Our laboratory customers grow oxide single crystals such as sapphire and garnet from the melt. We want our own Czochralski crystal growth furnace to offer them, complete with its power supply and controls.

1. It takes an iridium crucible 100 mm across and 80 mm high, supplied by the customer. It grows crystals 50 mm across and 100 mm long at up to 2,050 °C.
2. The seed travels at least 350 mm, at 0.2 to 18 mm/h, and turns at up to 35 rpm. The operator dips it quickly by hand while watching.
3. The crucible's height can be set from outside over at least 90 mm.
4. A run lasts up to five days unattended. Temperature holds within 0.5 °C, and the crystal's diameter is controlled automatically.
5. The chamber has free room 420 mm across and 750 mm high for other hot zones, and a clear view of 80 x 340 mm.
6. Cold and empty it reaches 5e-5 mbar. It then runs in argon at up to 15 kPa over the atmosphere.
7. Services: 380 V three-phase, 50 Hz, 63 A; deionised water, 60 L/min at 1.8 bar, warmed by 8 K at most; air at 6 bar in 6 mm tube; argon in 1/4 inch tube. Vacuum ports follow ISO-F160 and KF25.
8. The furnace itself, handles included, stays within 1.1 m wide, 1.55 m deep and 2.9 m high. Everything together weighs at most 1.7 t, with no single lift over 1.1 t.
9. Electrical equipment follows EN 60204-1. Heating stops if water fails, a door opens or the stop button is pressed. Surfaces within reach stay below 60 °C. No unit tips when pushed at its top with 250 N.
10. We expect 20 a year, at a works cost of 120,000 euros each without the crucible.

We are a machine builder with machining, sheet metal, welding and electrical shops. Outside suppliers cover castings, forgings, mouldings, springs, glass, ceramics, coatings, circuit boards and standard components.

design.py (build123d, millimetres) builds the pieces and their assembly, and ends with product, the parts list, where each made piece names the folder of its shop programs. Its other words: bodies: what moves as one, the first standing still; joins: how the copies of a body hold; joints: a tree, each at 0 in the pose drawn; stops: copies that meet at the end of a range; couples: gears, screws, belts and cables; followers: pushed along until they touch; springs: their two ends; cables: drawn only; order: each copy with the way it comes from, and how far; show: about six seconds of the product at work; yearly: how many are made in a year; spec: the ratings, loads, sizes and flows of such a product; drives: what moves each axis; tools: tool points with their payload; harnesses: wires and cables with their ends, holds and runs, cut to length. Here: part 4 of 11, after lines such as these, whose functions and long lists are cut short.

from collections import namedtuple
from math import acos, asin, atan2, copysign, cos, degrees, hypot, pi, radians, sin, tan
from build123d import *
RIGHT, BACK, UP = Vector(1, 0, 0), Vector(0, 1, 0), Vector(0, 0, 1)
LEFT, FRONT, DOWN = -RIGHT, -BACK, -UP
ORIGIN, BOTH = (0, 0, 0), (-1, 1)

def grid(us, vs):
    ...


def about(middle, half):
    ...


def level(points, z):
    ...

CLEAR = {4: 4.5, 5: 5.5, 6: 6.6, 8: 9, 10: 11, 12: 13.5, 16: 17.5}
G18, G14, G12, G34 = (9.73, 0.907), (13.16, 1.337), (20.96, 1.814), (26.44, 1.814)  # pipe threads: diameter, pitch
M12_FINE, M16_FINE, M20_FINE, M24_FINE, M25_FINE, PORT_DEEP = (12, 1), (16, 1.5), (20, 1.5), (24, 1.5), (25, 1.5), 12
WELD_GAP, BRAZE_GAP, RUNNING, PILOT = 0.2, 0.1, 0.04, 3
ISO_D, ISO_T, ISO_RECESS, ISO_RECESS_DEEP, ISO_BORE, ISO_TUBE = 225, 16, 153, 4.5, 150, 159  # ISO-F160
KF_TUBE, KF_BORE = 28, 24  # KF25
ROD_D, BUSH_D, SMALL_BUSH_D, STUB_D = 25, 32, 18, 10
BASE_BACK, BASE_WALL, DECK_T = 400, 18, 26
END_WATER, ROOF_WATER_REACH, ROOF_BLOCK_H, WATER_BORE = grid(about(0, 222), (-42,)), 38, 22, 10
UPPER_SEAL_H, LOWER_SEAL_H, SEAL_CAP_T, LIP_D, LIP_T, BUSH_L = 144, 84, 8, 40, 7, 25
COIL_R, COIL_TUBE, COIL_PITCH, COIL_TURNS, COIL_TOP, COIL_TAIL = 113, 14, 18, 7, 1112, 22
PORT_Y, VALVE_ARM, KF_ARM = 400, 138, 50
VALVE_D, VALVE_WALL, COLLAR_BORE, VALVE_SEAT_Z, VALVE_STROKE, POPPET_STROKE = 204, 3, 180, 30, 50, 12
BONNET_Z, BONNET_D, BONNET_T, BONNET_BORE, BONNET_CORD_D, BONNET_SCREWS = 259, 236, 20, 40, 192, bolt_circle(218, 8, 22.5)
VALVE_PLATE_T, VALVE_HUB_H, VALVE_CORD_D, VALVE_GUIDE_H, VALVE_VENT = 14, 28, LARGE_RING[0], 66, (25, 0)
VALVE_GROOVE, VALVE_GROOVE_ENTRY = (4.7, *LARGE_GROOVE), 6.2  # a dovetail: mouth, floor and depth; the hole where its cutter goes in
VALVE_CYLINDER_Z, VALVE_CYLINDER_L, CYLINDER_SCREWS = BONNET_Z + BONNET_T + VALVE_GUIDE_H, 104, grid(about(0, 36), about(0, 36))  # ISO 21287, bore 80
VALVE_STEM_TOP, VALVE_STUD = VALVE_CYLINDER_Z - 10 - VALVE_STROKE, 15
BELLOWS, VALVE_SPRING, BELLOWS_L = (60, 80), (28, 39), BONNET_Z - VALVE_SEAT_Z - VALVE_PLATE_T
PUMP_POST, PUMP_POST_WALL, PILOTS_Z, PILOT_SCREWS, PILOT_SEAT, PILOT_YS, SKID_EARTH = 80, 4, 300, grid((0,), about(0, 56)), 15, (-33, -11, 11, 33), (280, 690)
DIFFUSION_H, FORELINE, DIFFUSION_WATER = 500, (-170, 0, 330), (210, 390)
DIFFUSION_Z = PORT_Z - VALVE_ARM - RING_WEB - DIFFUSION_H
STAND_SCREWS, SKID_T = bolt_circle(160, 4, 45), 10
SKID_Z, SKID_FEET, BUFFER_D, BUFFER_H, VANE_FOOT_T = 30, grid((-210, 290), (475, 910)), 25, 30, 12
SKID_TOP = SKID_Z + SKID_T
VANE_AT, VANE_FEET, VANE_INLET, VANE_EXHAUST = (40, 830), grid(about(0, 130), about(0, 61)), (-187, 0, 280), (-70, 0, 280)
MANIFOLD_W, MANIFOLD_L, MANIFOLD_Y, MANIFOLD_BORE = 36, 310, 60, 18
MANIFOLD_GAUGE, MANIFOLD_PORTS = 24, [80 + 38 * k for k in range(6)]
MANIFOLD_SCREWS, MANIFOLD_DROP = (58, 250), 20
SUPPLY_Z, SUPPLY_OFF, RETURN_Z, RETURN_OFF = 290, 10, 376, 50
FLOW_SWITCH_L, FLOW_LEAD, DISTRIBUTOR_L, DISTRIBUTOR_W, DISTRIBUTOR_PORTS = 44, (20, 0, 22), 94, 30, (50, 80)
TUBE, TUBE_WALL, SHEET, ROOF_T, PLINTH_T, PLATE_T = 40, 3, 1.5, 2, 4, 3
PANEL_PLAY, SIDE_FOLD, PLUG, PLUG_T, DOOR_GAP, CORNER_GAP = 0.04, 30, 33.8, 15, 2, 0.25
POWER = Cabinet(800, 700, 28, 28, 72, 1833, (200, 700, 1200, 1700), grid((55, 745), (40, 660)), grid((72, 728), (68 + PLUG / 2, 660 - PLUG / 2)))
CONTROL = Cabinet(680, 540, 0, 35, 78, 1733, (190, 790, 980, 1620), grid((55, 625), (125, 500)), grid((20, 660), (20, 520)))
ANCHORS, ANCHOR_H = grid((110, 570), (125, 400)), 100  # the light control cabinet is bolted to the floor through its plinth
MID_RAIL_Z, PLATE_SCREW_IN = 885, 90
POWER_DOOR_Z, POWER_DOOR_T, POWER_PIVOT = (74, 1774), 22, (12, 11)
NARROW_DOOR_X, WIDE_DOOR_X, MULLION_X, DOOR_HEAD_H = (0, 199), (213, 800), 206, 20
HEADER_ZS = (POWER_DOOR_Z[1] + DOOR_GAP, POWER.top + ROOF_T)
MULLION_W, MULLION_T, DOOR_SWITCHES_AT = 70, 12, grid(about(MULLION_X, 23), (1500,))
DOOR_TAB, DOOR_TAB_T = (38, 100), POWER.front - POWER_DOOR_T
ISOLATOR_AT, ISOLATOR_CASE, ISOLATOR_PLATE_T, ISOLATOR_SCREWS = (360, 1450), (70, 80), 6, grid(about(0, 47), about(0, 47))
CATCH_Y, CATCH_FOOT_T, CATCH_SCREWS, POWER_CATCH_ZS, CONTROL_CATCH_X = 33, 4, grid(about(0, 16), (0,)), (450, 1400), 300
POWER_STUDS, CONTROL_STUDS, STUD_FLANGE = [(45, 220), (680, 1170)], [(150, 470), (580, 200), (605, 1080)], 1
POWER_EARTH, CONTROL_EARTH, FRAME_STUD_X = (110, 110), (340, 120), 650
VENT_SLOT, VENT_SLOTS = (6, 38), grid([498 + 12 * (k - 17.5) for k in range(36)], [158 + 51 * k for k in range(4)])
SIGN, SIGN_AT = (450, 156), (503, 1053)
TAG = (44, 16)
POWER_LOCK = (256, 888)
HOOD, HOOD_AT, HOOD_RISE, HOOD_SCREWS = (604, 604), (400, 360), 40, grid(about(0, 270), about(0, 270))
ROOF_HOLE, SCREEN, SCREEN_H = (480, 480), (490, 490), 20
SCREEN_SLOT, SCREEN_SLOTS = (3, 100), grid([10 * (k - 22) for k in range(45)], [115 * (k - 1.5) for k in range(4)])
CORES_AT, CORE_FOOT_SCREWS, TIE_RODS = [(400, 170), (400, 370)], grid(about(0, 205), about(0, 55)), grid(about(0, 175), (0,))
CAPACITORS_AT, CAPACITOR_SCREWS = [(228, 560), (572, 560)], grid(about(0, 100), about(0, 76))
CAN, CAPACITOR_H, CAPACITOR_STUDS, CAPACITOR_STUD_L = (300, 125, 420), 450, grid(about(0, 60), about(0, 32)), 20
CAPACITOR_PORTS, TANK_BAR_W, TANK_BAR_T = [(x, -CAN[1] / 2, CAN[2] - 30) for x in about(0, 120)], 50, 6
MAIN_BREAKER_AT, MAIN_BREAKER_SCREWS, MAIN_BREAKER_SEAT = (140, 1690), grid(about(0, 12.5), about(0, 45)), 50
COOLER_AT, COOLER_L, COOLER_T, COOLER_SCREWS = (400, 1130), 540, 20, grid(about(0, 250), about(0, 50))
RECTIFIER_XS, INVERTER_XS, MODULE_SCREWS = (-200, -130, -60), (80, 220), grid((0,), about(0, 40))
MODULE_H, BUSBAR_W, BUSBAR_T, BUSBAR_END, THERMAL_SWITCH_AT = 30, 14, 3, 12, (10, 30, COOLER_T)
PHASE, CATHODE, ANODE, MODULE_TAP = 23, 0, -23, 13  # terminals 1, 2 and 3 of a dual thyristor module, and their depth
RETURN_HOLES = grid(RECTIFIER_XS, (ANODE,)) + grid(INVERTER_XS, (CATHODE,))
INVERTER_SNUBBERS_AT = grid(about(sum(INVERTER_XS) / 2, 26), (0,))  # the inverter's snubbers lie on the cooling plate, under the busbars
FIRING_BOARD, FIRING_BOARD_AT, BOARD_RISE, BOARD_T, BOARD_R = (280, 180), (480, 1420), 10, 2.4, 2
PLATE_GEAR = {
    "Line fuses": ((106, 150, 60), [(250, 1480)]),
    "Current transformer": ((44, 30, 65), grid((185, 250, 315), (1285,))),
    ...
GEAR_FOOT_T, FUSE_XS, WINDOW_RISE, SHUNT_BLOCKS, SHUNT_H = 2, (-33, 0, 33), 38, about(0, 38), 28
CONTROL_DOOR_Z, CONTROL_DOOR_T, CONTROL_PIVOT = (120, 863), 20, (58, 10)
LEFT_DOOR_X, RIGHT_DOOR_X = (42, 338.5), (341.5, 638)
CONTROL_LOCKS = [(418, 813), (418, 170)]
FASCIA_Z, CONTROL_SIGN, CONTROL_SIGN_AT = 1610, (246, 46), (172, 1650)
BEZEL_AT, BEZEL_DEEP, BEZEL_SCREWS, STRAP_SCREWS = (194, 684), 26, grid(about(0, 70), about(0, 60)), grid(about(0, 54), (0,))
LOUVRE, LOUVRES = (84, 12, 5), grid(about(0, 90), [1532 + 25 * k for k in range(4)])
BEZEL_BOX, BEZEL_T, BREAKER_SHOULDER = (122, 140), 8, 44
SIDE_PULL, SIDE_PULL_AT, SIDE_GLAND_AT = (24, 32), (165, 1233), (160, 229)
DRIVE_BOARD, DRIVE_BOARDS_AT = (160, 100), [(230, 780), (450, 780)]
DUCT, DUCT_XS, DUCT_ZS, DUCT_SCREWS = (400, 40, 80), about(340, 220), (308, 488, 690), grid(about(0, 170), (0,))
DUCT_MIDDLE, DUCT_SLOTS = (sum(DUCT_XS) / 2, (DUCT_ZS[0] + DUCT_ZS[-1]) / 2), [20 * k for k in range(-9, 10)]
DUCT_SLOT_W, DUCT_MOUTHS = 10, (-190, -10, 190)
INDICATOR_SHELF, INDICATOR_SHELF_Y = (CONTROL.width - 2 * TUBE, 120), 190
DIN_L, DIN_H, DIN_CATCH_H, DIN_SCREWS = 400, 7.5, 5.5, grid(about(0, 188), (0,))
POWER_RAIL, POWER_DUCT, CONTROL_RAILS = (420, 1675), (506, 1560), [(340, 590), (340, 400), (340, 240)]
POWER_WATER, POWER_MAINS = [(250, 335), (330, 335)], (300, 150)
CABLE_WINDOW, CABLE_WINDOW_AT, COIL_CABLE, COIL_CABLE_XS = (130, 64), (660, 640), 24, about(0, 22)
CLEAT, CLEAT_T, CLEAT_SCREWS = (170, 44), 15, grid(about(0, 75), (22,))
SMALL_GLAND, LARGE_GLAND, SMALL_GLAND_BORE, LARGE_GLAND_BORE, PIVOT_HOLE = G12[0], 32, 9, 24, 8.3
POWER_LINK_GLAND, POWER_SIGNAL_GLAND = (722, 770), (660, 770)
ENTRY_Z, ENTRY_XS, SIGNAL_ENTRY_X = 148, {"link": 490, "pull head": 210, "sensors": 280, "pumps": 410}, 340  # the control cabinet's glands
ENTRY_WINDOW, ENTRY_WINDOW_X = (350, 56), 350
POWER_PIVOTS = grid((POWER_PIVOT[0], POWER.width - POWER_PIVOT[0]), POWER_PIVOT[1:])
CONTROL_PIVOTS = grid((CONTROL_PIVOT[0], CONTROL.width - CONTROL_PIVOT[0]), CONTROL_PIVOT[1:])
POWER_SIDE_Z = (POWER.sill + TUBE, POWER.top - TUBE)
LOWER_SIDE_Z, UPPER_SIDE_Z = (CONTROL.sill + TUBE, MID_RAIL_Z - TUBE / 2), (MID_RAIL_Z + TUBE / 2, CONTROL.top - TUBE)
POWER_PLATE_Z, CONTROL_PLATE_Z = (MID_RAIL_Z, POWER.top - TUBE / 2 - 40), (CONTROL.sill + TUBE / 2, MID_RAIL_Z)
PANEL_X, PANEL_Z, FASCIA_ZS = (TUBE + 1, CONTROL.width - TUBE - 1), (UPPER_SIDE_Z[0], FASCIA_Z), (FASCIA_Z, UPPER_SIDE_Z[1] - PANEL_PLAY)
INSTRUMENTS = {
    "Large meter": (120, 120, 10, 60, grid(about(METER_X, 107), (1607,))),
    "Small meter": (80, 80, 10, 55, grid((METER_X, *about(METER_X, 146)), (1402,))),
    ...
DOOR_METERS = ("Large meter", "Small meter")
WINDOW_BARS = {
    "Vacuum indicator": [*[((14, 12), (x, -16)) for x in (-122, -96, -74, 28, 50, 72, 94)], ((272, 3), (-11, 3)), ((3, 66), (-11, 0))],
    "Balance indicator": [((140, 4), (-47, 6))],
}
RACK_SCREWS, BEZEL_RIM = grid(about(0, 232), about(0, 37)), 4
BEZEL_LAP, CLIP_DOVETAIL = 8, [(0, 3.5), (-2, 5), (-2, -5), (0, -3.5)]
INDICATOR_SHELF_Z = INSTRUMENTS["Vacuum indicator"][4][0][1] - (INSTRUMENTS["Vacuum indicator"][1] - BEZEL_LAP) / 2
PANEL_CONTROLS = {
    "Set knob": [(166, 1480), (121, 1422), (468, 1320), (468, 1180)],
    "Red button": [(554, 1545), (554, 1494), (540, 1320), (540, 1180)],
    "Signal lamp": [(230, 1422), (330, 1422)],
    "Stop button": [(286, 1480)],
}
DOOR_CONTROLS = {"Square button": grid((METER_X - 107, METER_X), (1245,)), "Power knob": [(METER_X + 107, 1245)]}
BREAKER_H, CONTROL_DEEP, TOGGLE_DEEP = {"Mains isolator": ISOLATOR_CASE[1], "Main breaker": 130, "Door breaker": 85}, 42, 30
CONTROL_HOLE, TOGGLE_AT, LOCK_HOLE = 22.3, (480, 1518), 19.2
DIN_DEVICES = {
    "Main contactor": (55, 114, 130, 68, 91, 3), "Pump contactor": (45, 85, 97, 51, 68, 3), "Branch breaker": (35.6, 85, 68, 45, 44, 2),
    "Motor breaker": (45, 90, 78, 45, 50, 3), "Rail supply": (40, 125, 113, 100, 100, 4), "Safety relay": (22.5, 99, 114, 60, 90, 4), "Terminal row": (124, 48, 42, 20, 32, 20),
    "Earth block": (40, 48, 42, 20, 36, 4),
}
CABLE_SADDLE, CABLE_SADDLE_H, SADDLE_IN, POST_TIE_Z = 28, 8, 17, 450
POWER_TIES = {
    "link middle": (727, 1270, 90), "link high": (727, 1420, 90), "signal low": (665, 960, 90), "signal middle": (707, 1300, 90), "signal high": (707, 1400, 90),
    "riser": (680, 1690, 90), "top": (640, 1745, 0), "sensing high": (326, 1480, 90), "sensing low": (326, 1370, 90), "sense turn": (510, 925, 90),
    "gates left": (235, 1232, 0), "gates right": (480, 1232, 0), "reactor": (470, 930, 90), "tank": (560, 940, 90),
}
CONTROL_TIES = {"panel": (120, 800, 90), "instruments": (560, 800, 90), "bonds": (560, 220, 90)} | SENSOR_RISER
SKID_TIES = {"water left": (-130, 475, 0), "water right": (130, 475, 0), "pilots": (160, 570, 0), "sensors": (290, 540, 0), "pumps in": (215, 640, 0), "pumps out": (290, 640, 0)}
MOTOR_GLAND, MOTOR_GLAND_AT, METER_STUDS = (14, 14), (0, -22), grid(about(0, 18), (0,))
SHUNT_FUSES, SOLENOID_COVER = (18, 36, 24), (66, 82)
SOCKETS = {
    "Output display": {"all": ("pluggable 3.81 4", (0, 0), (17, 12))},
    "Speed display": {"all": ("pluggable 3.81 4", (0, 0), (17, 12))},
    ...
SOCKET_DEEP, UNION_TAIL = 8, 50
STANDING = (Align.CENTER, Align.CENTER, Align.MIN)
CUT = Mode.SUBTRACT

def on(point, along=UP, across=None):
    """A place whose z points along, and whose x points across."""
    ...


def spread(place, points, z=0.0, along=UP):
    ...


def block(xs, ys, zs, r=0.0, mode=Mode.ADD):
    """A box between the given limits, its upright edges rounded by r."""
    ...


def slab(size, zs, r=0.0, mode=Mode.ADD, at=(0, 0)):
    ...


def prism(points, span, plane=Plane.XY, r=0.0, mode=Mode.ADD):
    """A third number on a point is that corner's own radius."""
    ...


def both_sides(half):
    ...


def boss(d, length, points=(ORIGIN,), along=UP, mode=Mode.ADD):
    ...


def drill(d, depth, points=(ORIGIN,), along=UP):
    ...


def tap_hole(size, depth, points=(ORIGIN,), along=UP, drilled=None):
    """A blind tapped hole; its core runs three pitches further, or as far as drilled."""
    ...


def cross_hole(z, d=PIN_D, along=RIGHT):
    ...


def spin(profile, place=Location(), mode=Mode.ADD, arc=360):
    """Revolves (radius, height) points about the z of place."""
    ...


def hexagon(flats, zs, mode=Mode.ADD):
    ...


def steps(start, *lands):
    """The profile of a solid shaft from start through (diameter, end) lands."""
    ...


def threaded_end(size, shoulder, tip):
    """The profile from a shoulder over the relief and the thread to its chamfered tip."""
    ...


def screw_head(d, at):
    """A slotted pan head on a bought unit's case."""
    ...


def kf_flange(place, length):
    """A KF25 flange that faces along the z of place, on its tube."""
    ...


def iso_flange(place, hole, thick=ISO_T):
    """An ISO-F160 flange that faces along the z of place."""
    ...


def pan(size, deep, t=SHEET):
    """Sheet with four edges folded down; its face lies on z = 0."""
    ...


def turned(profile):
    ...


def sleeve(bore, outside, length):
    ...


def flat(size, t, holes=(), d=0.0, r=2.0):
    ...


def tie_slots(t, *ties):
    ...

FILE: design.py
def make_valve_bonnet():
    with BuildPart() as bonnet:
        spin([(BONNET_BORE / 2, 0), (BONNET_D / 2, 0), (BONNET_D / 2, BONNET_T - 1), (BONNET_D / 2 - 1, BONNET_T), (BONNET_BORE / 2, BONNET_T)])
        drill(CLEAR[8], BONNET_T, level(BONNET_SCREWS, 0))
        drill(4, BONNET_T, [(*VALVE_VENT, 0)])
        tap_hole(8, 12, level(CYLINDER_SCREWS, BONNET_T), DOWN)
    return bonnet.part


def make_valve_guide():
    """Carries the stem's bush and the cylinder, takes the spring, and lets the bellows breathe."""
    with BuildPart() as guide:
        spin(steps(-BONNET_T, (BONNET_BORE - 0.1, 0), (124, VALVE_GUIDE_H)))
        spin(steps(-BONNET_T, (BUSH_D, BUSH_L - BONNET_T), (ROD_D + 2, VALVE_GUIDE_H)), mode=CUT)
        drill(CLEAR[8], VALVE_GUIDE_H, level(CYLINDER_SCREWS, 0))
        drill(8, VALVE_GUIDE_H, [(*VALVE_VENT, 0)])
        block((0, 70), about(0, 6), (VALVE_GUIDE_H - 2, VALVE_GUIDE_H), mode=CUT)
    return guide.part


def make_valve_plate():
    r, (mouth, floor, deep) = VALVE_CORD_D / 2, VALVE_GROOVE
    with BuildPart() as plate:
        spin([(0, 0), (88, 0), (88, 9), (50, 9), (50, VALVE_PLATE_T), (13, VALVE_PLATE_T), (13, VALVE_HUB_H), (0, VALVE_HUB_H)])
        spin([(r + u, z) for u, z in both_sides([(mouth / 2, 0), (floor / 2, deep)])], mode=CUT)
        drill(VALVE_GROOVE_ENTRY, deep, [(0, r, 0)])
        tap_hole(12, VALVE_STUD + 3, [(0, 0, VALVE_HUB_H)], DOWN, VALVE_STUD + 6.5)
    return plate.part


def make_valve_stem():
    r, length = (ROD_D - RUNNING) / 2, VALVE_STEM_TOP - VALVE_SEAT_Z - VALVE_HUB_H
    with BuildPart() as stem:
        spin(threaded_end(12, 0, -VALVE_STUD)[::-1] + [(r, 0), (r, length - 1), (r - 0.5, length)] + threaded_end(12, length, length + VALVE_STUD))
        cross_hole(20, 6)  # for a tommy bar
    return stem.part


def make_valve_bellows():
    """The room of 40 folds in a wall of 0.3, which squirm at 3 bar; one cuff is welded to the bonnet, the other to the plate."""
    return sleeve(*BELLOWS, BELLOWS_L)


def make_valve_spring():
    return sleeve(*VALVE_SPRING, BELLOWS_L)


def make_valve_cylinder():
    with BuildPart() as case:
        for side, zs in ((95.5, (0, 16.4)), (94.9, (16.4, VALVE_CYLINDER_L - 16.4)), (95.5, (VALVE_CYLINDER_L - 16.4, VALVE_CYLINDER_L))):
            slab((side, side), zs, 9.5)
        spin(steps(0, (20.1, 14), (50, 17), (80, 87), (50, 90)), mode=CUT)
        drill(8.5, VALVE_CYLINDER_L, level(CYLINDER_SCREWS, 0))
        for port, inward in zip(CYLINDER_PORTS, (UP, DOWN)):
            drill(G18[0], 7.5, [port.position], LEFT)
            drill(4, 31, [port.position], LEFT)
            drill(3, 8, [port.position + LEFT * 28], inward)
    return case.part


def make_valve_piston():
    tip = VALVE_STEM_TOP - VALVE_CYLINDER_Z
    with BuildPart() as piston:
        spin(steps(tip, (20, 17.2), (79.9, 36.8)))
        drill(12, 20, [(0, 0, tip)])
    return piston.part


def make_small_valve():
    with BuildPart() as valve:
        spin(steps(26, (43, 88)))
        slab((42, 42), (88, 150), 6)
        kf_flange(on(ORIGIN, DOWN), 28)
        kf_flange(VALVE_SIDE, KF_ARM - 15)
        spin(steps(0, (KF_BORE, 32), (37, 80), (8.1, 106), (34, 122 + POPPET_STROKE), (3, 150)), mode=CUT)
        drill(KF_BORE, KF_ARM, [(0, 0, KF_ARM)], RIGHT)
        drill(G18[0], 10, [VALVE_AIR.position], RIGHT)
        drill(3, 12, [VALVE_AIR.position + RIGHT * 8])
    return valve.part


def make_valve_poppet():
    return turned(steps(32, (30, 38), (8, 110), (33.9, 122)))


def make_pilot_valves():
    with BuildPart() as island:
        slab((60, 124), (0, 20), 3)
        for y in PILOT_YS:
            block((-24, 24), about(y, 9), (20, 46))
            block((24, 66), about(y, 10), (22, 50), 2)  # solenoid
        block(SOLENOID_COVER, about(0, PILOT_YS[-1] + 10), (22, 50), 2)  # it links the solenoids to one plug
        for port in PILOT_PORTS:
            spin(steps(-12, (4, -8), (G18[0], 0)), port, CUT)
        drill(CLEAR[5], PILOT_SEAT, level(PILOT_SCREWS, 0))
        drill(9.5, 5, level(PILOT_SCREWS, PILOT_SEAT))
    return island.part


def make_mist_filter():
    with BuildPart() as pot:
        kf_flange(on(ORIGIN, DOWN), 30)
        spin([(0, 28), (38, 28), (38, 120), (41, 120), (41, 138), (14, 142), (14, 160), (0, 160)])
        spin(steps(0, (KF_BORE, 32), (70, 134), (22, 160)), mode=CUT)
    return pot.part


def make_vacuum_gauge(d, length):
    with BuildPart() as gauge:
        kf_flange(on(ORIGIN, DOWN), 28)
        boss(d, length - 28, [(0, 0, 28)])
    return gauge.part


def make_hose_tail(tee=False):
    with BuildPart() as tail:
        kf_flange(on(ORIGIN, DOWN), 100 if tee else 45)
        if tee:
            boss(26, 50, [(0, 0, 50)], LEFT)
            drill(22, 50, [(0, 0, 50)], LEFT)
            drill(24, 100)
    return tail.part


def make_diffusion_pump():
    with BuildPart() as pump:
        spin(steps(0, (190, 70), (162, DIFFUSION_H - ISO_T)))
        with Locations(*[(0, 0, 210 + 36 * k) for k in range(6)]):
            Torus(84, 5)  # cooling coil
        iso_flange(Pos(0, 0, DIFFUSION_H), CLEAR[10])
        boss(40, -FORELINE[0], [(0, 0, 150)], LEFT)
        boss(50, 180, [(FORELINE[0], 0, 120)])
        kf_flange(Pos(FORELINE), 32)
        boss(8, 36, [(84, 0, z) for z in DIFFUSION_WATER], RIGHT)
        drill(8, 14, level(STAND_SCREWS, 0))
        drill(150, DIFFUSION_H - 80, [(0, 0, 75)])
        drill(24, 200, [(FORELINE[0], 0, 130)])
        drill(20, -FORELINE[0], [(0, 0, 150)], LEFT)
        spin([(0, 70), (45, 70), (45, 190), (62, 185), (32, 225), (32, 290), (50, 285), (20, 320), (20, 400), (36, 395), (0, 430)])  # jet stack
    return pump.part


def make_vane_pump():
    with BuildPart() as pump:
        slab((300, 150), (0, VANE_FOOT_T), 8)
        drill(CLEAR[8], VANE_FOOT_T, level(VANE_FEET, 0))
        block((-260, -20), about(0, 48), (VANE_FOOT_T, 235), 14)
        block((-30, 30), about(0, 70), (VANE_FOOT_T, 215), 8)
        boss(150, 230, [(30, 0, 135)], RIGHT)
        block((90, 190), about(0, 42), (200, 250), 6)
        for port in (VANE_INLET, VANE_EXHAUST):
            kf_flange(Pos(port), 46)
    return pump.part


def make_pump_buffer():
    """On four of them the vane pump swings at 11 Hz, under half its speed."""
    with BuildPart() as buffer:
        spin(steps(-SKID_T, (8, 0), (BUFFER_D, 2), (BUFFER_D - 1, BUFFER_H - 2), (BUFFER_D, BUFFER_H)))
        drill(8, 10, [(0, 0, BUFFER_H)], DOWN)
    return buffer.part


def make_pump_skid():
    with BuildPart() as skid:
        block((-240, 320), (BASE_BACK + 45, 940), (0, SKID_T), 15)
        drill(8, SKID_T, [(VANE_AT[0] + x, VANE_AT[1] + y, 0) for x, y in VANE_FEET])
        drill(6, SKID_T, [(*SKID_EARTH, 0)])
        drill(10, SKID_T, level(SKID_FEET, 0))
        tie_slots(SKID_T, *SKID_TIES.values())
    return skid.part


def make_pump_post():
    with BuildPart() as post:
        box_tube(DIFFUSION_Z - SKID_T - SKID_TOP, PUMP_POST, PUMP_POST_WALL)
        drill(5, PUMP_POST_WALL, [(PUMP_POST / 2, y, PILOTS_Z - SKID_TOP + z) for y, z in PILOT_SCREWS], LEFT)
        drill(14, PUMP_POST_WALL, [(0, PUMP_POST / 2, z) for z in about(POST_TIE_Z - SKID_TOP, 12)], FRONT)  # for the coil cables' tie
    return post.part


def make_pump_seat():
    return flat((150, 150), SKID_T, STAND_SCREWS + [(0, 0)], CLEAR[8], 10)


def make_manifold():
    """Its bore runs along y; the ports look up."""
    top = MANIFOLD_W / 2
    with BuildPart() as bar:
        block(about(0, top), (0, MANIFOLD_L), (-MANIFOLD_DROP - 10, top))
        drill(MANIFOLD_BORE, MANIFOLD_L - MANIFOLD_GAUGE, [(0, MANIFOLD_L, 0)], FRONT)
        tap_hole(G34, 15, [(0, MANIFOLD_L, 0)], FRONT)
        tap_hole(G12, 20, [(0, MANIFOLD_GAUGE, top)], DOWN)
        tap_hole(G14, PORT_DEEP, [(0, y, top) for y in MANIFOLD_PORTS], DOWN)
        drill(CLEAR[8], MANIFOLD_W, [(-top, y, -MANIFOLD_DROP) for y in MANIFOLD_SCREWS], RIGHT)
    return bar.part


def make_supply_post():
    return sleeve(CLEAR[8], 18, SUPPLY_OFF)


def make_return_post():
    return sleeve(CLEAR[8], 18, RETURN_OFF)


def make_port_plug():
    with BuildPart() as plug:
        boss(G14[0], 8, along=DOWN)
        hexagon(17, (0, 6))
    return plug.part


def make_water_switch():
    return turned(steps(-14, (G12[0], 0), (27, 12), (22, 40)))


def make_flow_switch():
    with BuildPart() as switch:
        hexagon(19, (0, FLOW_SWITCH_L))
        boss(G14[0], 8, along=DOWN)
        block((8, FLOW_LEAD[0]), about(0, 5), about(FLOW_LEAD[2], 13), 2)  # reed contact
        spin(steps(-8, (9, FLOW_SWITCH_L - 10), (G14[0], FLOW_SWITCH_L)), mode=CUT)
    return switch.part


def make_distributor():
    with BuildPart() as fitting:
        slab((DISTRIBUTOR_W,) * 2, (0, DISTRIBUTOR_L), 3)
        spin(steps(0, (G12[0], 24), (12, DISTRIBUTOR_L - 6)), mode=CUT)
        drill(G14[0], DISTRIBUTOR_W / 2, [(0, -DISTRIBUTOR_W / 2, z) for z in DISTRIBUTOR_PORTS], BACK)
    return fitting.part


# ================================================================ cabinets
def box_tube(length, side=TUBE, wall=TUBE_WALL):
    slab((side, side), (0, length), wall + 1)
    slab((side - 2 * wall,) * 2, (0, length), 1, CUT)


def side_span(cabinet):
    return cabinet.depth - cabinet.front - 2 * TUBE


def post(cabinet, through):
    """Tapped for the side panels, and at the rear for the back panel too."""
    with BuildPart() as tube:
        box_tube(cabinet.top - cabinet.sill)
        drill(5, TUBE if through else TUBE / 2, [(0, TUBE / 2, z - cabinet.sill) for z in cabinet.screws], FRONT)
    return tube.part


def make_power_post():
    return post(POWER, True)


def make_control_front_post():
    return post(CONTROL, False)


def make_control_rear_post():
    return post(CONTROL, True)


def make_power_cross_rail():
    """Tapped on its inner face for the mounting plate."""
    with BuildPart() as tube:
        box_tube(POWER.width - 2 * TUBE)
        drill(6, TUBE, [(0, 0, x - TUBE) for x in (PLATE_SCREW_IN, POWER.width - PLATE_SCREW_IN)], LEFT)
    return tube.part


def make_control_cross_rail():
    """Tapped for pivots and catches, and on its inner face for the mounting plate."""
    with BuildPart() as tube:
        box_tube(CONTROL.width - 2 * TUBE)
        for d, points in ((6, CONTROL_PIVOTS), (4, repeated([(CONTROL_CATCH_X, CATCH_Y)], CATCH_SCREWS))):
            drill(d, TUBE, [(y - TUBE / 2, -TUBE / 2, x - TUBE) for x, y in points], BACK)
        drill(6, TUBE, [(0, 0, x - TUBE) for x in (PLATE_SCREW_IN, CONTROL.width - PLATE_SCREW_IN)], RIGHT)
    return tube.part


def side_rail(cabinet):
    with BuildPart() as tube:
        box_tube(side_span(cabinet))
    return tube.part


def make_power_side_rail():
    return side_rail(POWER)


def make_control_side_rail():
    return side_rail(CONTROL)


def make_frame_nut():
    return flat((PLUG, PLUG), PLUG_T, [(0, 0)], 10)


def centred(cabinet, points):
    return [(x - cabinet.width / 2, y - cabinet.depth / 2) for x, y in points]


def repeated(centres, pattern):
    return [(x + u, y + v) for x, y in centres for u, v in pattern]


def make_power_plinth():
    with BuildPart() as plinth:
        pan((POWER.width, POWER.depth), POWER.sill - POWER.bottom, PLINTH_T)
        drill(6, PLINTH_T, level(centred(POWER, POWER_PIVOTS + [POWER_EARTH]), 0), DOWN)
        drill(8, PLINTH_T, level(centred(POWER, repeated(CORES_AT, CORE_FOOT_SCREWS) + repeated(CAPACITORS_AT, CAPACITOR_SCREWS)), 0), DOWN)
    return plinth.part


def make_control_plinth():
    with BuildPart() as plinth:
        pan((CONTROL.width, CONTROL.depth), CONTROL.sill - CONTROL.bottom, PLINTH_T)
        drill(6, PLINTH_T, level(centred(CONTROL, [CONTROL_EARTH]), 0), DOWN)
        drill(CLEAR[10], PLINTH_T, level(centred(CONTROL, ANCHORS), 0), DOWN)
    return plinth.part


def make_power_roof():
    with BuildPart() as roof:
        block((0, POWER.width), (POWER.front, POWER.depth), (0, ROOF_T), 4)
        slab(ROOF_HOLE, (0, ROOF_T), 20, CUT, HOOD_AT)
        drill(CLEAR[10], ROOF_T, level(POWER.eyes, 0))
        drill(CLEAR[6], ROOF_T, level(repeated([HOOD_AT], HOOD_SCREWS), 0))
    return roof.part


def make_control_roof():
    return flat((CONTROL.width, CONTROL.depth), ROOF_T, centred(CONTROL, CONTROL.eyes), CLEAR[10], 4)


def make_roof_screen():
    """Welded all round over the roof's hole: its folds keep water out, its slots fingers and screws."""
    with BuildPart() as screen:
        pan(SCREEN, SCREEN_H)
        with Locations(*SCREEN_SLOTS):
            Box(*SCREEN_SLOT, 4 * SHEET, mode=CUT)
    return screen.part


def make_hood_spacer():
    with BuildPart() as spacer:
        boss(14, HOOD_RISE - SHEET)
        tap_hole(6, 12.5)
        tap_hole(6, 12.5, [(0, 0, HOOD_RISE - SHEET)], DOWN)
    return spacer.part


def make_roof_hood():
    with BuildPart() as hood:
        pan(HOOD, 12)
        drill(CLEAR[6], SHEET, level(HOOD_SCREWS, 0), DOWN)
    return hood.part


def back_panel(cabinet, large, small):
    """Drawn as seen from the front."""
    with BuildPart() as panel:
        block((4, cabinet.width - 4), (cabinet.sill + 4, cabinet.top - 4), (-ROOF_T, 0), 4)
        drill(CLEAR[5], ROOF_T, level(grid((TUBE / 2, cabinet.width - TUBE / 2), cabinet.screws), 0), DOWN)
        drill(LARGE_GLAND + 0.4, ROOF_T, level(large, 0), DOWN)
        drill(SMALL_GLAND + 0.4, ROOF_T, [(*small, 0)], DOWN)
    return panel.part


def make_power_back():
    """Both coil cables leave by one window, so that no steel rings a single one, and their unions pass."""
    sheet = back_panel(POWER, [POWER_LINK_GLAND], POWER_SIGNAL_GLAND)
    with BuildPart() as panel:
        add(sheet)
        slab(CABLE_WINDOW, (-ROOF_T, 0), 10, CUT, CABLE_WINDOW_AT)
        drill(CLEAR[6], ROOF_T, level(repeated([CABLE_WINDOW_AT], [(x, side * y) for x, y in CLEAT_SCREWS for side in BOTH]), 0), DOWN)
    return panel.part


def make_cable_cleat():
    """Two of them shut the window and hold the cables."""
    with BuildPart() as cleat:
        block(about(0, CLEAT[0] / 2), (0.2, CLEAT[1]), (0, CLEAT_T), 3)
        drill(COIL_CABLE, CLEAT_T, level(grid(COIL_CABLE_XS, (0,)), 0))
        drill(CLEAR[6], CLEAT_T, level(CLEAT_SCREWS, 0))
    return cleat.part


def make_control_back():
    return back_panel(CONTROL, grid(ENTRY_XS.values(), (ENTRY_Z,)), (SIGNAL_ENTRY_X, ENTRY_Z))


def side_panel(cabinet, zs, holes=()):
    """Drawn as the left one; holes are (diameter, y, z) in the cabinet."""
    middle_y, middle_z, width = (cabinet.front + cabinet.depth) / 2, sum(zs) / 2, side_span(cabinet) - PANEL_PLAY
    pan((width, zs[1] - zs[0] - 2 * DOOR_GAP), SIDE_FOLD)
    drill(CLEAR[5], width, [(-width / 2, z - middle_z, -TUBE / 2) for z in cabinet.screws if zs[0] < z < zs[1]], RIGHT)
    for d, y, z in holes:
        drill(d + 0.4, SHEET, [(middle_y - y, z - middle_z, 0)], DOWN)


def make_power_left_side():
    with BuildPart() as panel:
        side_panel(POWER, POWER_SIDE_Z, [(LARGE_GLAND, *POWER_MAINS), *[(G12[0], *p) for p in POWER_WATER]])
    return panel.part


def make_power_right_side():
    at = (ISOLATOR_AT[0] - (POWER.front + POWER.depth) / 2, ISOLATOR_AT[1] - sum(POWER_SIDE_Z) / 2)
    with BuildPart() as panel:
        side_panel(POWER, POWER_SIDE_Z)
        slab([side + 1 for side in ISOLATOR_CASE], (-SHEET, 0), 2, CUT, at)
        drill(CLEAR[6], SHEET, level(repeated([at], ISOLATOR_SCREWS), 0), DOWN)
    return panel.part


def make_louvred_side():
    length, wide, high = LOUVRE
    middle = sum(UPPER_SIDE_Z) / 2
    with BuildPart() as hood:
        with BuildSketch(Plane.XZ.offset(wide / 2)):
            Polygon((-length / 2, -SHEET), (high - length / 2, high - SHEET), (length / 2 - high, high - SHEET), (length / 2, -SHEET),
                    (length / 2, 0), (length / 2 - high, high), (high - length / 2, high), (-length / 2, 0), align=None)
        with BuildSketch(Plane.XZ.offset(-wide / 2)):
            Polygon((-length / 2, -SHEET), (0.1 - length / 2, 0.1 - SHEET), (length / 2 - 0.1, 0.1 - SHEET), (length / 2, -SHEET),
                    (length / 2, 0), (length / 2 - 0.1, 0.1), (0.1 - length / 2, 0.1), (-length / 2, 0), align=None)
        loft(ruled=True)
    with BuildPart() as panel:
        side_panel(CONTROL, UPPER_SIDE_Z)
        slab(SIDE_PULL, (-SHEET, 0), 5, CUT, (CONTROL.depth / 2 - SIDE_PULL_AT[0], SIDE_PULL_AT[1] - middle))
        with Locations(*[(x, z - middle) for x, z in LOUVRES]):
            Box(length, wide, 4 * SHEET, mode=CUT)
            add(hood.part)
    return panel.part


def make_lower_left_side():
    with BuildPart() as panel:
        side_panel(CONTROL, LOWER_SIDE_Z, [(SMALL_GLAND, *SIDE_GLAND_AT)])
    return panel.part


def make_lower_right_side():
    with BuildPart() as panel:
        side_panel(CONTROL, LOWER_SIDE_Z)
    return panel.part


def front_pan(xs, zs, deep, pivots=(), hole=PIVOT_HOLE):
    """A door or front panel, with upright holes through its top and bottom folds. Gives the map from the cabinet's (x, z) to its face."""
    def face(points):
        return [(x - sum(xs) / 2, z - sum(zs) / 2, 0) for x, z in points]

    height = zs[1] - zs[0]
    pan((xs[1] - xs[0], height), deep)
    for x, y in pivots:
        drill(hole, height, [(x - sum(xs) / 2, -height / 2, -y)], BACK)
    return face


def cut_outs(face, names):
    for name in names:
        w, h, _, _, places = INSTRUMENTS[name]
        for spot in face(places):
            slab((w - BEZEL_LAP + 0.4, h - BEZEL_LAP + 0.4), (-SHEET, 0), mode=CUT, at=spot)


def make_narrow_door():
    with BuildPart() as door:
        front_pan(NARROW_DOOR_X, POWER_DOOR_Z, POWER_DOOR_T, POWER_PIVOTS[:1])
    return door.part


def make_meter_door():
    with BuildPart() as door:
        face = front_pan(WIDE_DOOR_X, POWER_DOOR_Z, POWER_DOOR_T, POWER_PIVOTS[1:])
        cut_outs(face, DOOR_METERS)
        drill(CONTROL_HOLE, SHEET, face(sum(DOOR_CONTROLS.values(), [])), DOWN)
        drill(LOCK_HOLE, SHEET, face([POWER_LOCK]), DOWN)
        with Locations(*face(VENT_SLOTS)):
            Box(*VENT_SLOT, 4 * SHEET, mode=CUT)
    return door.part


def make_door_head():
    with BuildPart() as bar:
        block((4, POWER.width - 4), (4, POWER.front), (0, DOOR_HEAD_H))
        drill(6, DOOR_HEAD_H, level(POWER_PIVOTS, 0))
    return bar.part


def make_power_header():
    with BuildPart() as header:
        face = front_pan((0, POWER.width), HEADER_ZS, POWER.front)
        drill(CLEAR[6], SHEET, [Vector(face([(x, HEADER_ZS[0])])[0]) + DOWN * y for x, y in POWER_PIVOTS], BACK)
    return header.part


def make_mullion():
    edge, (foot, top) = -MULLION_W / 2, POWER_SIDE_Z
    with BuildPart() as bar:
        slab((MULLION_W, MULLION_T), (0, top - foot))
        drill(M12_FINE[0], MULLION_T, [(x - MULLION_X, -MULLION_T / 2, z - foot) for x, z in DOOR_SWITCHES_AT], BACK)
        tap_hole(4, 10, [(edge, CATCH_Y - POWER.front - MULLION_T / 2, z + dz - foot) for z in POWER_CATCH_ZS for dz, _ in CATCH_SCREWS], RIGHT)
    return bar.part


def make_door_tab():
    """On a door without a lock it is a tongue behind the locked door, which must open first. On the mullion it stops the meter door short of its sensor."""
    return flat(DOOR_TAB, DOOR_TAB_T, r=4)


def make_door_catch():
    """Its magnet reaches under the door's fold, to the back of the skin."""
    with BuildPart() as catch:
        slab((44, 12), (0, CATCH_FOOT_T), 3)
        prism([(-6, 0), (6, 0), (6, 20), (SHEET - CATCH_Y, 20), (SHEET - CATCH_Y, 6), (-6, 6)], about(0, 11), Plane.YZ)
        drill(CLEAR[4], CATCH_FOOT_T, level(CATCH_SCREWS, 0))
    return catch.part


def make_earth_stud():
    return turned(steps(0, (13, STUD_FLANGE), (6, 12)))


def make_indicator_shelf():
    with BuildPart() as shelf:
        pan(INDICATOR_SHELF, INDICATOR_SHELF_Z - MID_RAIL_Z)
    return shelf.part


def make_power_sign():
    return flat(SIGN, 3)


def make_tag():
    return flat(TAG, 1, r=1)


def make_control_sign():
    return flat(CONTROL_SIGN, 1)


def make_fascia():
    with BuildPart() as fascia:
        front_pan(PANEL_X, FASCIA_ZS, CONTROL_DOOR_T, CONTROL_PIVOTS, CLEAR[6])
    return fascia.part


def make_instrument_panel():
    with BuildPart() as panel:
        face = front_pan(PANEL_X, PANEL_Z, CONTROL_DOOR_T, CONTROL_PIVOTS, CLEAR[6])
        cut_outs(face, [name for name in INSTRUMENTS if name not in DOOR_METERS])
        drill(CONTROL_HOLE, SHEET, face(sum(PANEL_CONTROLS.values(), [])), DOWN)
        drill(12.2, SHEET, face([TOGGLE_AT]), DOWN)
    return panel.part

def make_breaker_door():
    with BuildPart() as door:
        face = front_pan(LEFT_DOOR_X, CONTROL_DOOR_Z, CONTROL_DOOR_T, CONTROL_PIVOTS[:1])
        slab((BEZEL_BOX[0] + 0.6, BEZEL_BOX[1] + 0.6), (-SHEET, 0), 2, CUT, face([BEZEL_AT])[0])
        drill(CLEAR[4], SHEET, face(repeated([BEZEL_AT], BEZEL_SCREWS)), DOWN)
    return door.part


def make_lock_door():
    with BuildPart() as door:
        face = front_pan(RIGHT_DOOR_X, CONTROL_DOOR_Z, CONTROL_DOOR_T, CONTROL_PIVOTS[1:])
        drill(LOCK_HOLE, SHEET, face(CONTROL_LOCKS), DOWN)
    return door.part


def make_breaker_bezel():
    with BuildPart() as bezel:
        slab((158, 172), (0, BEZEL_T), 3)
        slab(BEZEL_BOX, (-BEZEL_DEEP, 0), 3)
        for z, window in ((BEZEL_T, (110, 130)), (-BEZEL_DEEP, (96, 120))):
            with BuildSketch(Plane.XY.offset(z)):
                RectangleRounded(*window, 4.5)  # round corners for the cutter
        loft(mode=CUT)
        tap_hole(4, 5.5, level(BEZEL_SCREWS, 0), drilled=6.7)
        tap_hole(4, 9, level(STRAP_SCREWS, -BEZEL_DEEP))
    return bezel.part


def make_breaker_plate():
    with BuildPart() as plate:
        slab(BEZEL_BOX, (0, SHEET), 3)
        slab((54, 45.6), (0, SHEET), mode=CUT)
        drill(CLEAR[4], SHEET, level(STRAP_SCREWS, 0))
    return plate.part


def make_breaker_strap():
    """It lies between the catches of the breaker's rail seat."""
    return flat((BEZEL_BOX[0], 33), PLATE_T, STRAP_SCREWS, CLEAR[4])


def rail_seat(width, z):
    """With the catches for a 35 mm top-hat rail."""
    half = [(17.6, -DIN_CATCH_H), (17, -1.05), (17.55, -1.05), (17.55, 0)]
    prism([(y, z + under) for y, under in both_sides(half)], about(0, width), Plane.YZ, mode=CUT)


def make_door_breaker():
    with BuildPart() as breaker:
        slab((53.4, BREAKER_H["Door breaker"]), (-DIN_CATCH_H, BREAKER_SHOULDER))
        rail_seat(53.4, 0)
        slab((53.4, 45), (BREAKER_SHOULDER, 68))
        for x in (-17.8, 0, 17.8):
            slab((10, 12), (68, 76), 1, at=(x, -8))
    return breaker.part


def make_door_pivot():
    with BuildPart() as pivot:
        spin(steps(-9, (6, 0), (8, 4), (13, 9)))
        hexagon(4, (6, 9), CUT)
    return pivot.part


def make_lock_barrel():
    return turned([(6.05, -TUBE), (9.5, -TUBE), (9.5, 0), (11.5, 0), (11.5, 3), (10, 5), (7.05, 5), (7.05, 2), (6.05, 2)])


def make_lock_plug():
    with BuildPart() as plug:
        spin(steps(-TUBE - 0.05, (12, 2.05), (14, 6)))
        slab((8, 8), (-TUBE - 3, -TUBE))
        slab((8, 1.6), (0, 6), mode=CUT)
        drill(5, 12, [(0, 0, -TUBE - 3)])
    return plug.part


def make_lock_cam():
    with BuildPart() as cam:
        block((-9, 62), about(0, 9), (-TUBE - 3, -TUBE - 0.05), 4)
        slab((8, 8), (-TUBE - 3, -TUBE), mode=CUT)
    return cam.part


def windows(name):
    """The outlines of an instrument's dial or displays."""
    w, h = (v / 2 for v in INSTRUMENTS[name][:2])
    if name in DOOR_METERS:
        w, corner = w - 6, 0.6 * w
        return [(-w, -w), (w - corner, -w), (w, corner - w), (w, w), (-w, w)]
    x0, x1, y0, y1 = {"Temperature controller": (-42, 42, 4, 42), "Balance indicator": (-120, 26, -38, 40), "Vacuum indicator": (-150, 128, -36, 36)}.get(name, (6 - w, w - 6, 6 - h, h - 6))
    return [(x0, y0), (x1, y0), (x1, y1), (x0, y1)]


def make_instrument(name):
    w, h, bezel, deep, _ = INSTRUMENTS[name]
    with BuildPart() as case:
        slab((w, h), (0, bezel), 2)
        slab((w - BEZEL_LAP, h - BEZEL_LAP), (-deep, 0))
        prism(windows(name), (bezel - 2, bezel), mode=CUT)
        for size, at in WINDOW_BARS.get(name, ()):
            slab(size, (bezel - 2, bezel + 1), at=at)
        if name == "Vacuum indicator":
            for at in level(RACK_SCREWS, bezel):
                screw_head(8, at)
        if name == "Balance indicator":
            with BuildSketch(Plane.XY.offset(bezel)):
                RectangleRounded(w, h, 2)
                RectangleRounded(w - 2 * BEZEL_RIM, h - 2 * BEZEL_RIM, 4, mode=CUT)
            extrude(amount=3)
        for side in BOTH:
            prism([(side * ((w - BEZEL_LAP) / 2 + x), y) for x, y in CLIP_DOVETAIL], (-deep, -SHEET), mode=CUT)
        for _, at, mouth in SOCKETS.get(name, {}).values():
            slab(mouth, (-deep, SOCKET_DEEP - deep), mode=CUT, at=at)
            slab([side - 6 for side in mouth], (-deep, SOCKET_DEEP - deep), at=at)
        if name not in SOCKETS:
            boss(4, 10, level(METER_STUDS, -deep), DOWN)
    return case.part


def make_instrument_face(name):
    w, _, bezel, _, _ = INSTRUMENTS[name]
    with BuildPart() as face:
        prism(windows(name), (bezel - 2, bezel - 1))
        for size, at in WINDOW_BARS.get(name, ()):
            slab(size, (0, bezel), mode=CUT, at=at)
        if name == "Output meter":
            with Locations((0, -40, bezel)):
                with PolarLocations(52, 11, 55, 77):
                    Box(5, 0.7, 6, mode=CUT)
                with PolarLocations(38, 1, 125):
                    Box(18, 1.2, 6, mode=CUT)  # pointer
        if name in DOOR_METERS:
            with Locations((0.3 * w, -0.3 * w, bezel)):
                with PolarLocations(0.62 * w, 11, 90, 99):
                    Box(0.06 * w, 0.7, 6, mode=CUT)
            block((-0.26 * w, 0.14 * w), about(-0.3 * w, 0.8), (0, bezel), mode=CUT)  # pointer
    return face.part


def make_panel_clip():
    with BuildPart() as clip:
        prism([*CLIP_DOVETAIL, (0, -7), (5, -7), (5, 7), (0, 7)], (-SHEET - 22, -SHEET))
    return clip.part


def make_keys(columns, rows, pitch):
    with BuildPart() as pad:
        slab((columns * pitch[0], rows * pitch[1]), (0, 0.6), 1)
        with GridLocations(*pitch, columns, rows):
            Box(pitch[0] - 5, pitch[1] - 4, 2.5, align=STANDING)
    return pad.part


def make_panel_control(head):
    """A 22 mm panel device with the given head profile."""
    return turned([(0, -CONTROL_DEEP), (9, -CONTROL_DEEP), (9, -14), (11, -14), (11, 0), *head])


def make_square_button():
    with BuildPart() as button:
        spin(steps(-CONTROL_DEEP, (18, -14), (22, 0)))
        slab((26, 34), (0, 7), 1)
        slab((15, 20), (7, 11), 1)
    return button.part


def make_toggle():
    return turned([(0, -TOGGLE_DEEP), (5.5, -TOGGLE_DEEP), (5.5, -10), (6, -10), (6, 0), (9, 0), (9, 3), (2, 4), (3, 20), (0, 21)])


def mounting_plate(cabinet, zs, holes, ties):
    """Drawn as seen from the front; holes is {diameter: [(x, z), ..]}."""
    with BuildPart() as plate:
        block((60, cabinet.width - 60), (zs[0] - 16, zs[1] + 16), (-PLATE_T, 0), 4)
        drill(CLEAR[6], PLATE_T, level(grid((PLATE_SCREW_IN, cabinet.width - PLATE_SCREW_IN), zs), 0), DOWN)
        for d, points in holes.items():
            drill(d, PLATE_T, level(points, 0), DOWN)
        tie_slots(PLATE_T, *ties.values())
        if cabinet == CONTROL:  # the cables come in through this window, well clear of its edges
            slab(ENTRY_WINDOW, (-PLATE_T, 0), 10, CUT, (ENTRY_WINDOW_X, ENTRY_Z))
    return plate.part


def board_holes(size):
    return grid((0, *about(0, size[0] / 2 - 6)), about(0, size[1] / 2 - 6))


def gear_screws(name):
    return grid((0,), about(0, PLATE_GEAR[name][0][1] / 2 + 7))


def gear_holes():
    return [hole for name, (_, places) in PLATE_GEAR.items() for hole in repeated(places, gear_screws(name))]


def make_power_plate():
    small = repeated([MAIN_BREAKER_AT], MAIN_BREAKER_SCREWS) + repeated([FIRING_BOARD_AT], board_holes(FIRING_BOARD)) + gear_holes()
    return mounting_plate(POWER, POWER_PLATE_Z, {4: small, 5: repeated([POWER_RAIL], DIN_SCREWS) + repeated([POWER_DUCT], DUCT_SCREWS), 6: repeated([COOLER_AT], COOLER_SCREWS)}, POWER_TIES)


def ducts():
    """On the control plate: three across, and an upright one at each end of them."""
    return [Pos(DUCT_MIDDLE[0], z) for z in DUCT_ZS] + [Pos(x, DUCT_MIDDLE[1]) * Rot(0, 0, 90) for x in DUCT_XS]


def make_control_plate():
    medium = repeated(CONTROL_RAILS, DIN_SCREWS) + [tuple(screw.position)[:2] for duct in ducts() for screw in spread(duct, DUCT_SCREWS)]
    return mounting_plate(CONTROL, CONTROL_PLATE_Z, {4: repeated(DRIVE_BOARDS_AT, board_holes(DRIVE_BOARD)), 5: medium}, CONTROL_TIES)


def make_wiring_duct():
    length, wide, high = DUCT
    with BuildPart() as duct:
        slab((length, wide), (0, high))
        slab((length, wide - 2 * SHEET), (SHEET, high), mode=CUT)
        with Locations(*[(x, 0, 12) for x in DUCT_SLOTS]):
            Box(DUCT_SLOT_W, wide, high, align=STANDING, mode=CUT)
        with Locations(*[(x, 0, 12) for x in DUCT_MOUTHS]):  # fingers are broken out where ducts meet
            Box(2 * DUCT_SLOT_W, wide, high, align=STANDING, mode=CUT)
        drill(CLEAR[5], SHEET, level(DUCT_SCREWS, 0))
    return duct.part


def make_duct_cover():
    length, wide, high = DUCT
    with BuildPart() as cover:
        slab((length, wide), (high, high + SHEET))
        slab((length, wide - 2 * SHEET), (high - 4, high))
        slab((length, wide - 4 * SHEET), (high - 4, high), mode=CUT)
    return cover.part


def make_firing_board():
    return flat(FIRING_BOARD, BOARD_T, board_holes(FIRING_BOARD), CLEAR[4], BOARD_R)


def make_drive_board():
    return flat(DRIVE_BOARD, BOARD_T, board_holes(DRIVE_BOARD), CLEAR[4], BOARD_R)


def make_din_rail():
    with BuildPart() as rail:
        half = [(13.5, 0), (13.5, DIN_H - 1), (17.5, DIN_H - 1), (17.5, DIN_H), (12.5, DIN_H), (12.5, 1)]
        prism(half + [(-y, z) for y, z in half[::-1]], about(0, DIN_L / 2), Plane.YZ)
        drill(CLEAR[5], 1, level(DIN_SCREWS, 0))
    return rail.part


def make_din_device(name):
    w, h, deep, nose, shoulder, poles = DIN_DEVICES[name]
    with BuildPart() as case:
        slab((w, h), (DIN_H - DIN_CATCH_H, DIN_H + shoulder))
        slab((w, nose), (DIN_H - DIN_CATCH_H, DIN_H + deep))
        drill(min(7, w / poles - 2), 5, level(grid([w * ((k + 0.5) / poles - 0.5) for k in range(poles)], about(0, h / 2 - 6)), DIN_H + shoulder), DOWN)
        rail_seat(w, DIN_H)
    return case.part


def make_mains_isolator():
    """Its handle is outside the cabinet and takes a padlock; the case shrouds the only terminals that stay live."""
    with BuildPart() as switch:
        slab(ISOLATOR_CASE, (0, 75), 3)
        slab((110, 110), (-ISOLATOR_PLATE_T, 0), 6)
        boss(66, 16, along=DOWN)
        slab((16, 76), (-36, -16), 5)
        drill(8, 16, [(-8, -26, -26)], RIGHT)
        drill(CLEAR[6], ISOLATOR_PLATE_T, level(ISOLATOR_SCREWS, 0), DOWN)
    return switch.part


def make_main_breaker():
    with BuildPart() as breaker:
        slab((76, BREAKER_H["Main breaker"]), (0, 60), 2)
        slab((76, 70), (60, 70), 2)
        slab((14, 18), (70, 92), 2)
        drill(CLEAR[4], MAIN_BREAKER_SEAT, level(MAIN_BREAKER_SCREWS, 0))
        drill(8, 10, level(MAIN_BREAKER_SCREWS, MAIN_BREAKER_SEAT))
    return breaker.part


def footed_case(name):
    (w, h, deep), _ = PLATE_GEAR[name]
    slab((w, h), (0, deep), 2)
    slab((20, h + 26), (0, GEAR_FOOT_T), 3)
    drill(CLEAR[4], GEAR_FOOT_T, level(gear_screws(name), 0))
    return w, h, deep


def make_line_fuses():
    with BuildPart() as holder:
        _, h, deep = footed_case("Line fuses")
        for x in FUSE_XS:
            slab((28, h - 60), (deep, deep + 20), 2, at=(x, 0))
    return holder.part


def make_current_transformer():
    with BuildPart() as transformer:
        _, h, _ = footed_case("Current transformer")
        drill(21, h, [(0, -h / 2, WINDOW_RISE)], BACK)
    return transformer.part


def make_sync_transformer():
    with BuildPart() as transformer:
        w, h, deep = footed_case("Sync transformer")
        for k in (-1, 0, 1):
            slab((w / 3 - 2, h - 28), (deep, deep + 8), 4, at=(k * w / 3, 0))
    return transformer.part


def make_snubber():
    with BuildPart() as snubber:
        footed_case("Snubber")
    return snubber.part


def make_shunt():
    with BuildPart() as shunt:
        w, _, deep = footed_case("Shunt")
        block(about(0, 8), SHUNT_BLOCKS, (SHUNT_H - 8, SHUNT_H - 6))
        for y in SHUNT_BLOCKS:
            slab((20, 20), (deep, SHUNT_H), at=(0, y))
        boss(8, 12, level(grid((0,), SHUNT_BLOCKS), SHUNT_H))
        slab(SHUNT_FUSES[:2], (0, SHUNT_FUSES[2]), at=((w + SHUNT_FUSES[0]) / 2, 0))
    return shunt.part


def make_cooling_plate():
    with BuildPart() as plate:
        slab((COOLER_L, 140), (0, COOLER_T), 4)
        drill(CLEAR[6], COOLER_T, level(COOLER_SCREWS, 0))
        tap_hole(6, 12, level(repeated(grid(RECTIFIER_XS + INVERTER_XS, (0,)), MODULE_SCREWS), COOLER_T), DOWN)
        tap_hole(4, 8, [THERMAL_SWITCH_AT], DOWN)
        tap_hole(4, 12, level(repeated(INVERTER_SNUBBERS_AT, gear_screws("Snubber")), COOLER_T), DOWN)
        drill(WATER_BORE, COOLER_L, [(-COOLER_L / 2, 0, COOLER_T / 2)], RIGHT)
        for way in (LEFT, RIGHT):
            tap_hole(G14, PORT_DEEP, [Vector(0, 0, COOLER_T / 2) - way * COOLER_L / 2], way)
    return plate.part


def make_thyristor_module():
    with BuildPart() as module:
        slab((34, 94), (0, 6), 3)
        slab((34, 66), (6, 26), 2)
        for y in (ANODE, CATHODE, PHASE):
            slab((14, 14), (26, MODULE_H), at=(0, y))
            drill(6, MODULE_TAP, [(0, y, MODULE_H)], DOWN)
        drill(6.4, 6, level(MODULE_SCREWS, 0))
    return module.part


def make_plus_bar():
    """One joins the rectifier's cathodes; the other, behind shunt and reactor, the inverter's anodes."""
    with BuildPart() as bar:
        block((RECTIFIER_XS[0] - BUSBAR_END, RECTIFIER_XS[-1] + BUSBAR_END), about(0, BUSBAR_W / 2), (0, BUSBAR_T), 2)
        drill(CLEAR[6], BUSBAR_T, level(grid(RECTIFIER_XS, (0,)), 0))
    return bar.part


def make_return_bar():
    """Cranked from the inverter's cathodes to the rectifier's anodes."""
    crank = about((RECTIFIER_XS[-1] + INVERTER_XS[0]) / 2, CATHODE - ANODE)
    middle = [(RECTIFIER_XS[0] - BUSBAR_END, ANODE), (crank[0], ANODE), (crank[1], CATHODE), (INVERTER_XS[-1] + BUSBAR_END, CATHODE)]
    with BuildPart() as bar:
        prism([(x, y + side * BUSBAR_W / 2) for side in BOTH for x, y in middle[::-side]], (0, BUSBAR_T), r=2)
        drill(CLEAR[6], BUSBAR_T, level(RETURN_HOLES, 0))
    return bar.part


def make_tank_capacitor():
    with BuildPart() as can:
        slab(CAN[:2], (0, CAN[2]), 8)
        slab((240, 176), (0, 4), 6)
        for at in CAPACITOR_STUDS:
            spin(steps(CAN[2], (36, CAPACITOR_H), (10, CAPACITOR_H + CAPACITOR_STUD_L)), Pos(at))
        drill(CLEAR[8], 4, level(CAPACITOR_SCREWS, 0))
        drill(G14[0], PORT_DEEP, CAPACITOR_PORTS, BACK)
    return can.part


def make_tank_bar():
    studs = sorted({x - POWER.width / 2 for x, _ in repeated(CAPACITORS_AT, CAPACITOR_STUDS)})
    with BuildPart() as bar:
        slab((2 * studs[-1] + TANK_BAR_W, TANK_BAR_W), (0, TANK_BAR_T))
        drill(CLEAR[10], TANK_BAR_T, level(grid(studs, (0,)), 0))
        drill(COIL_TUBE, TANK_BAR_T)
    return bar.part
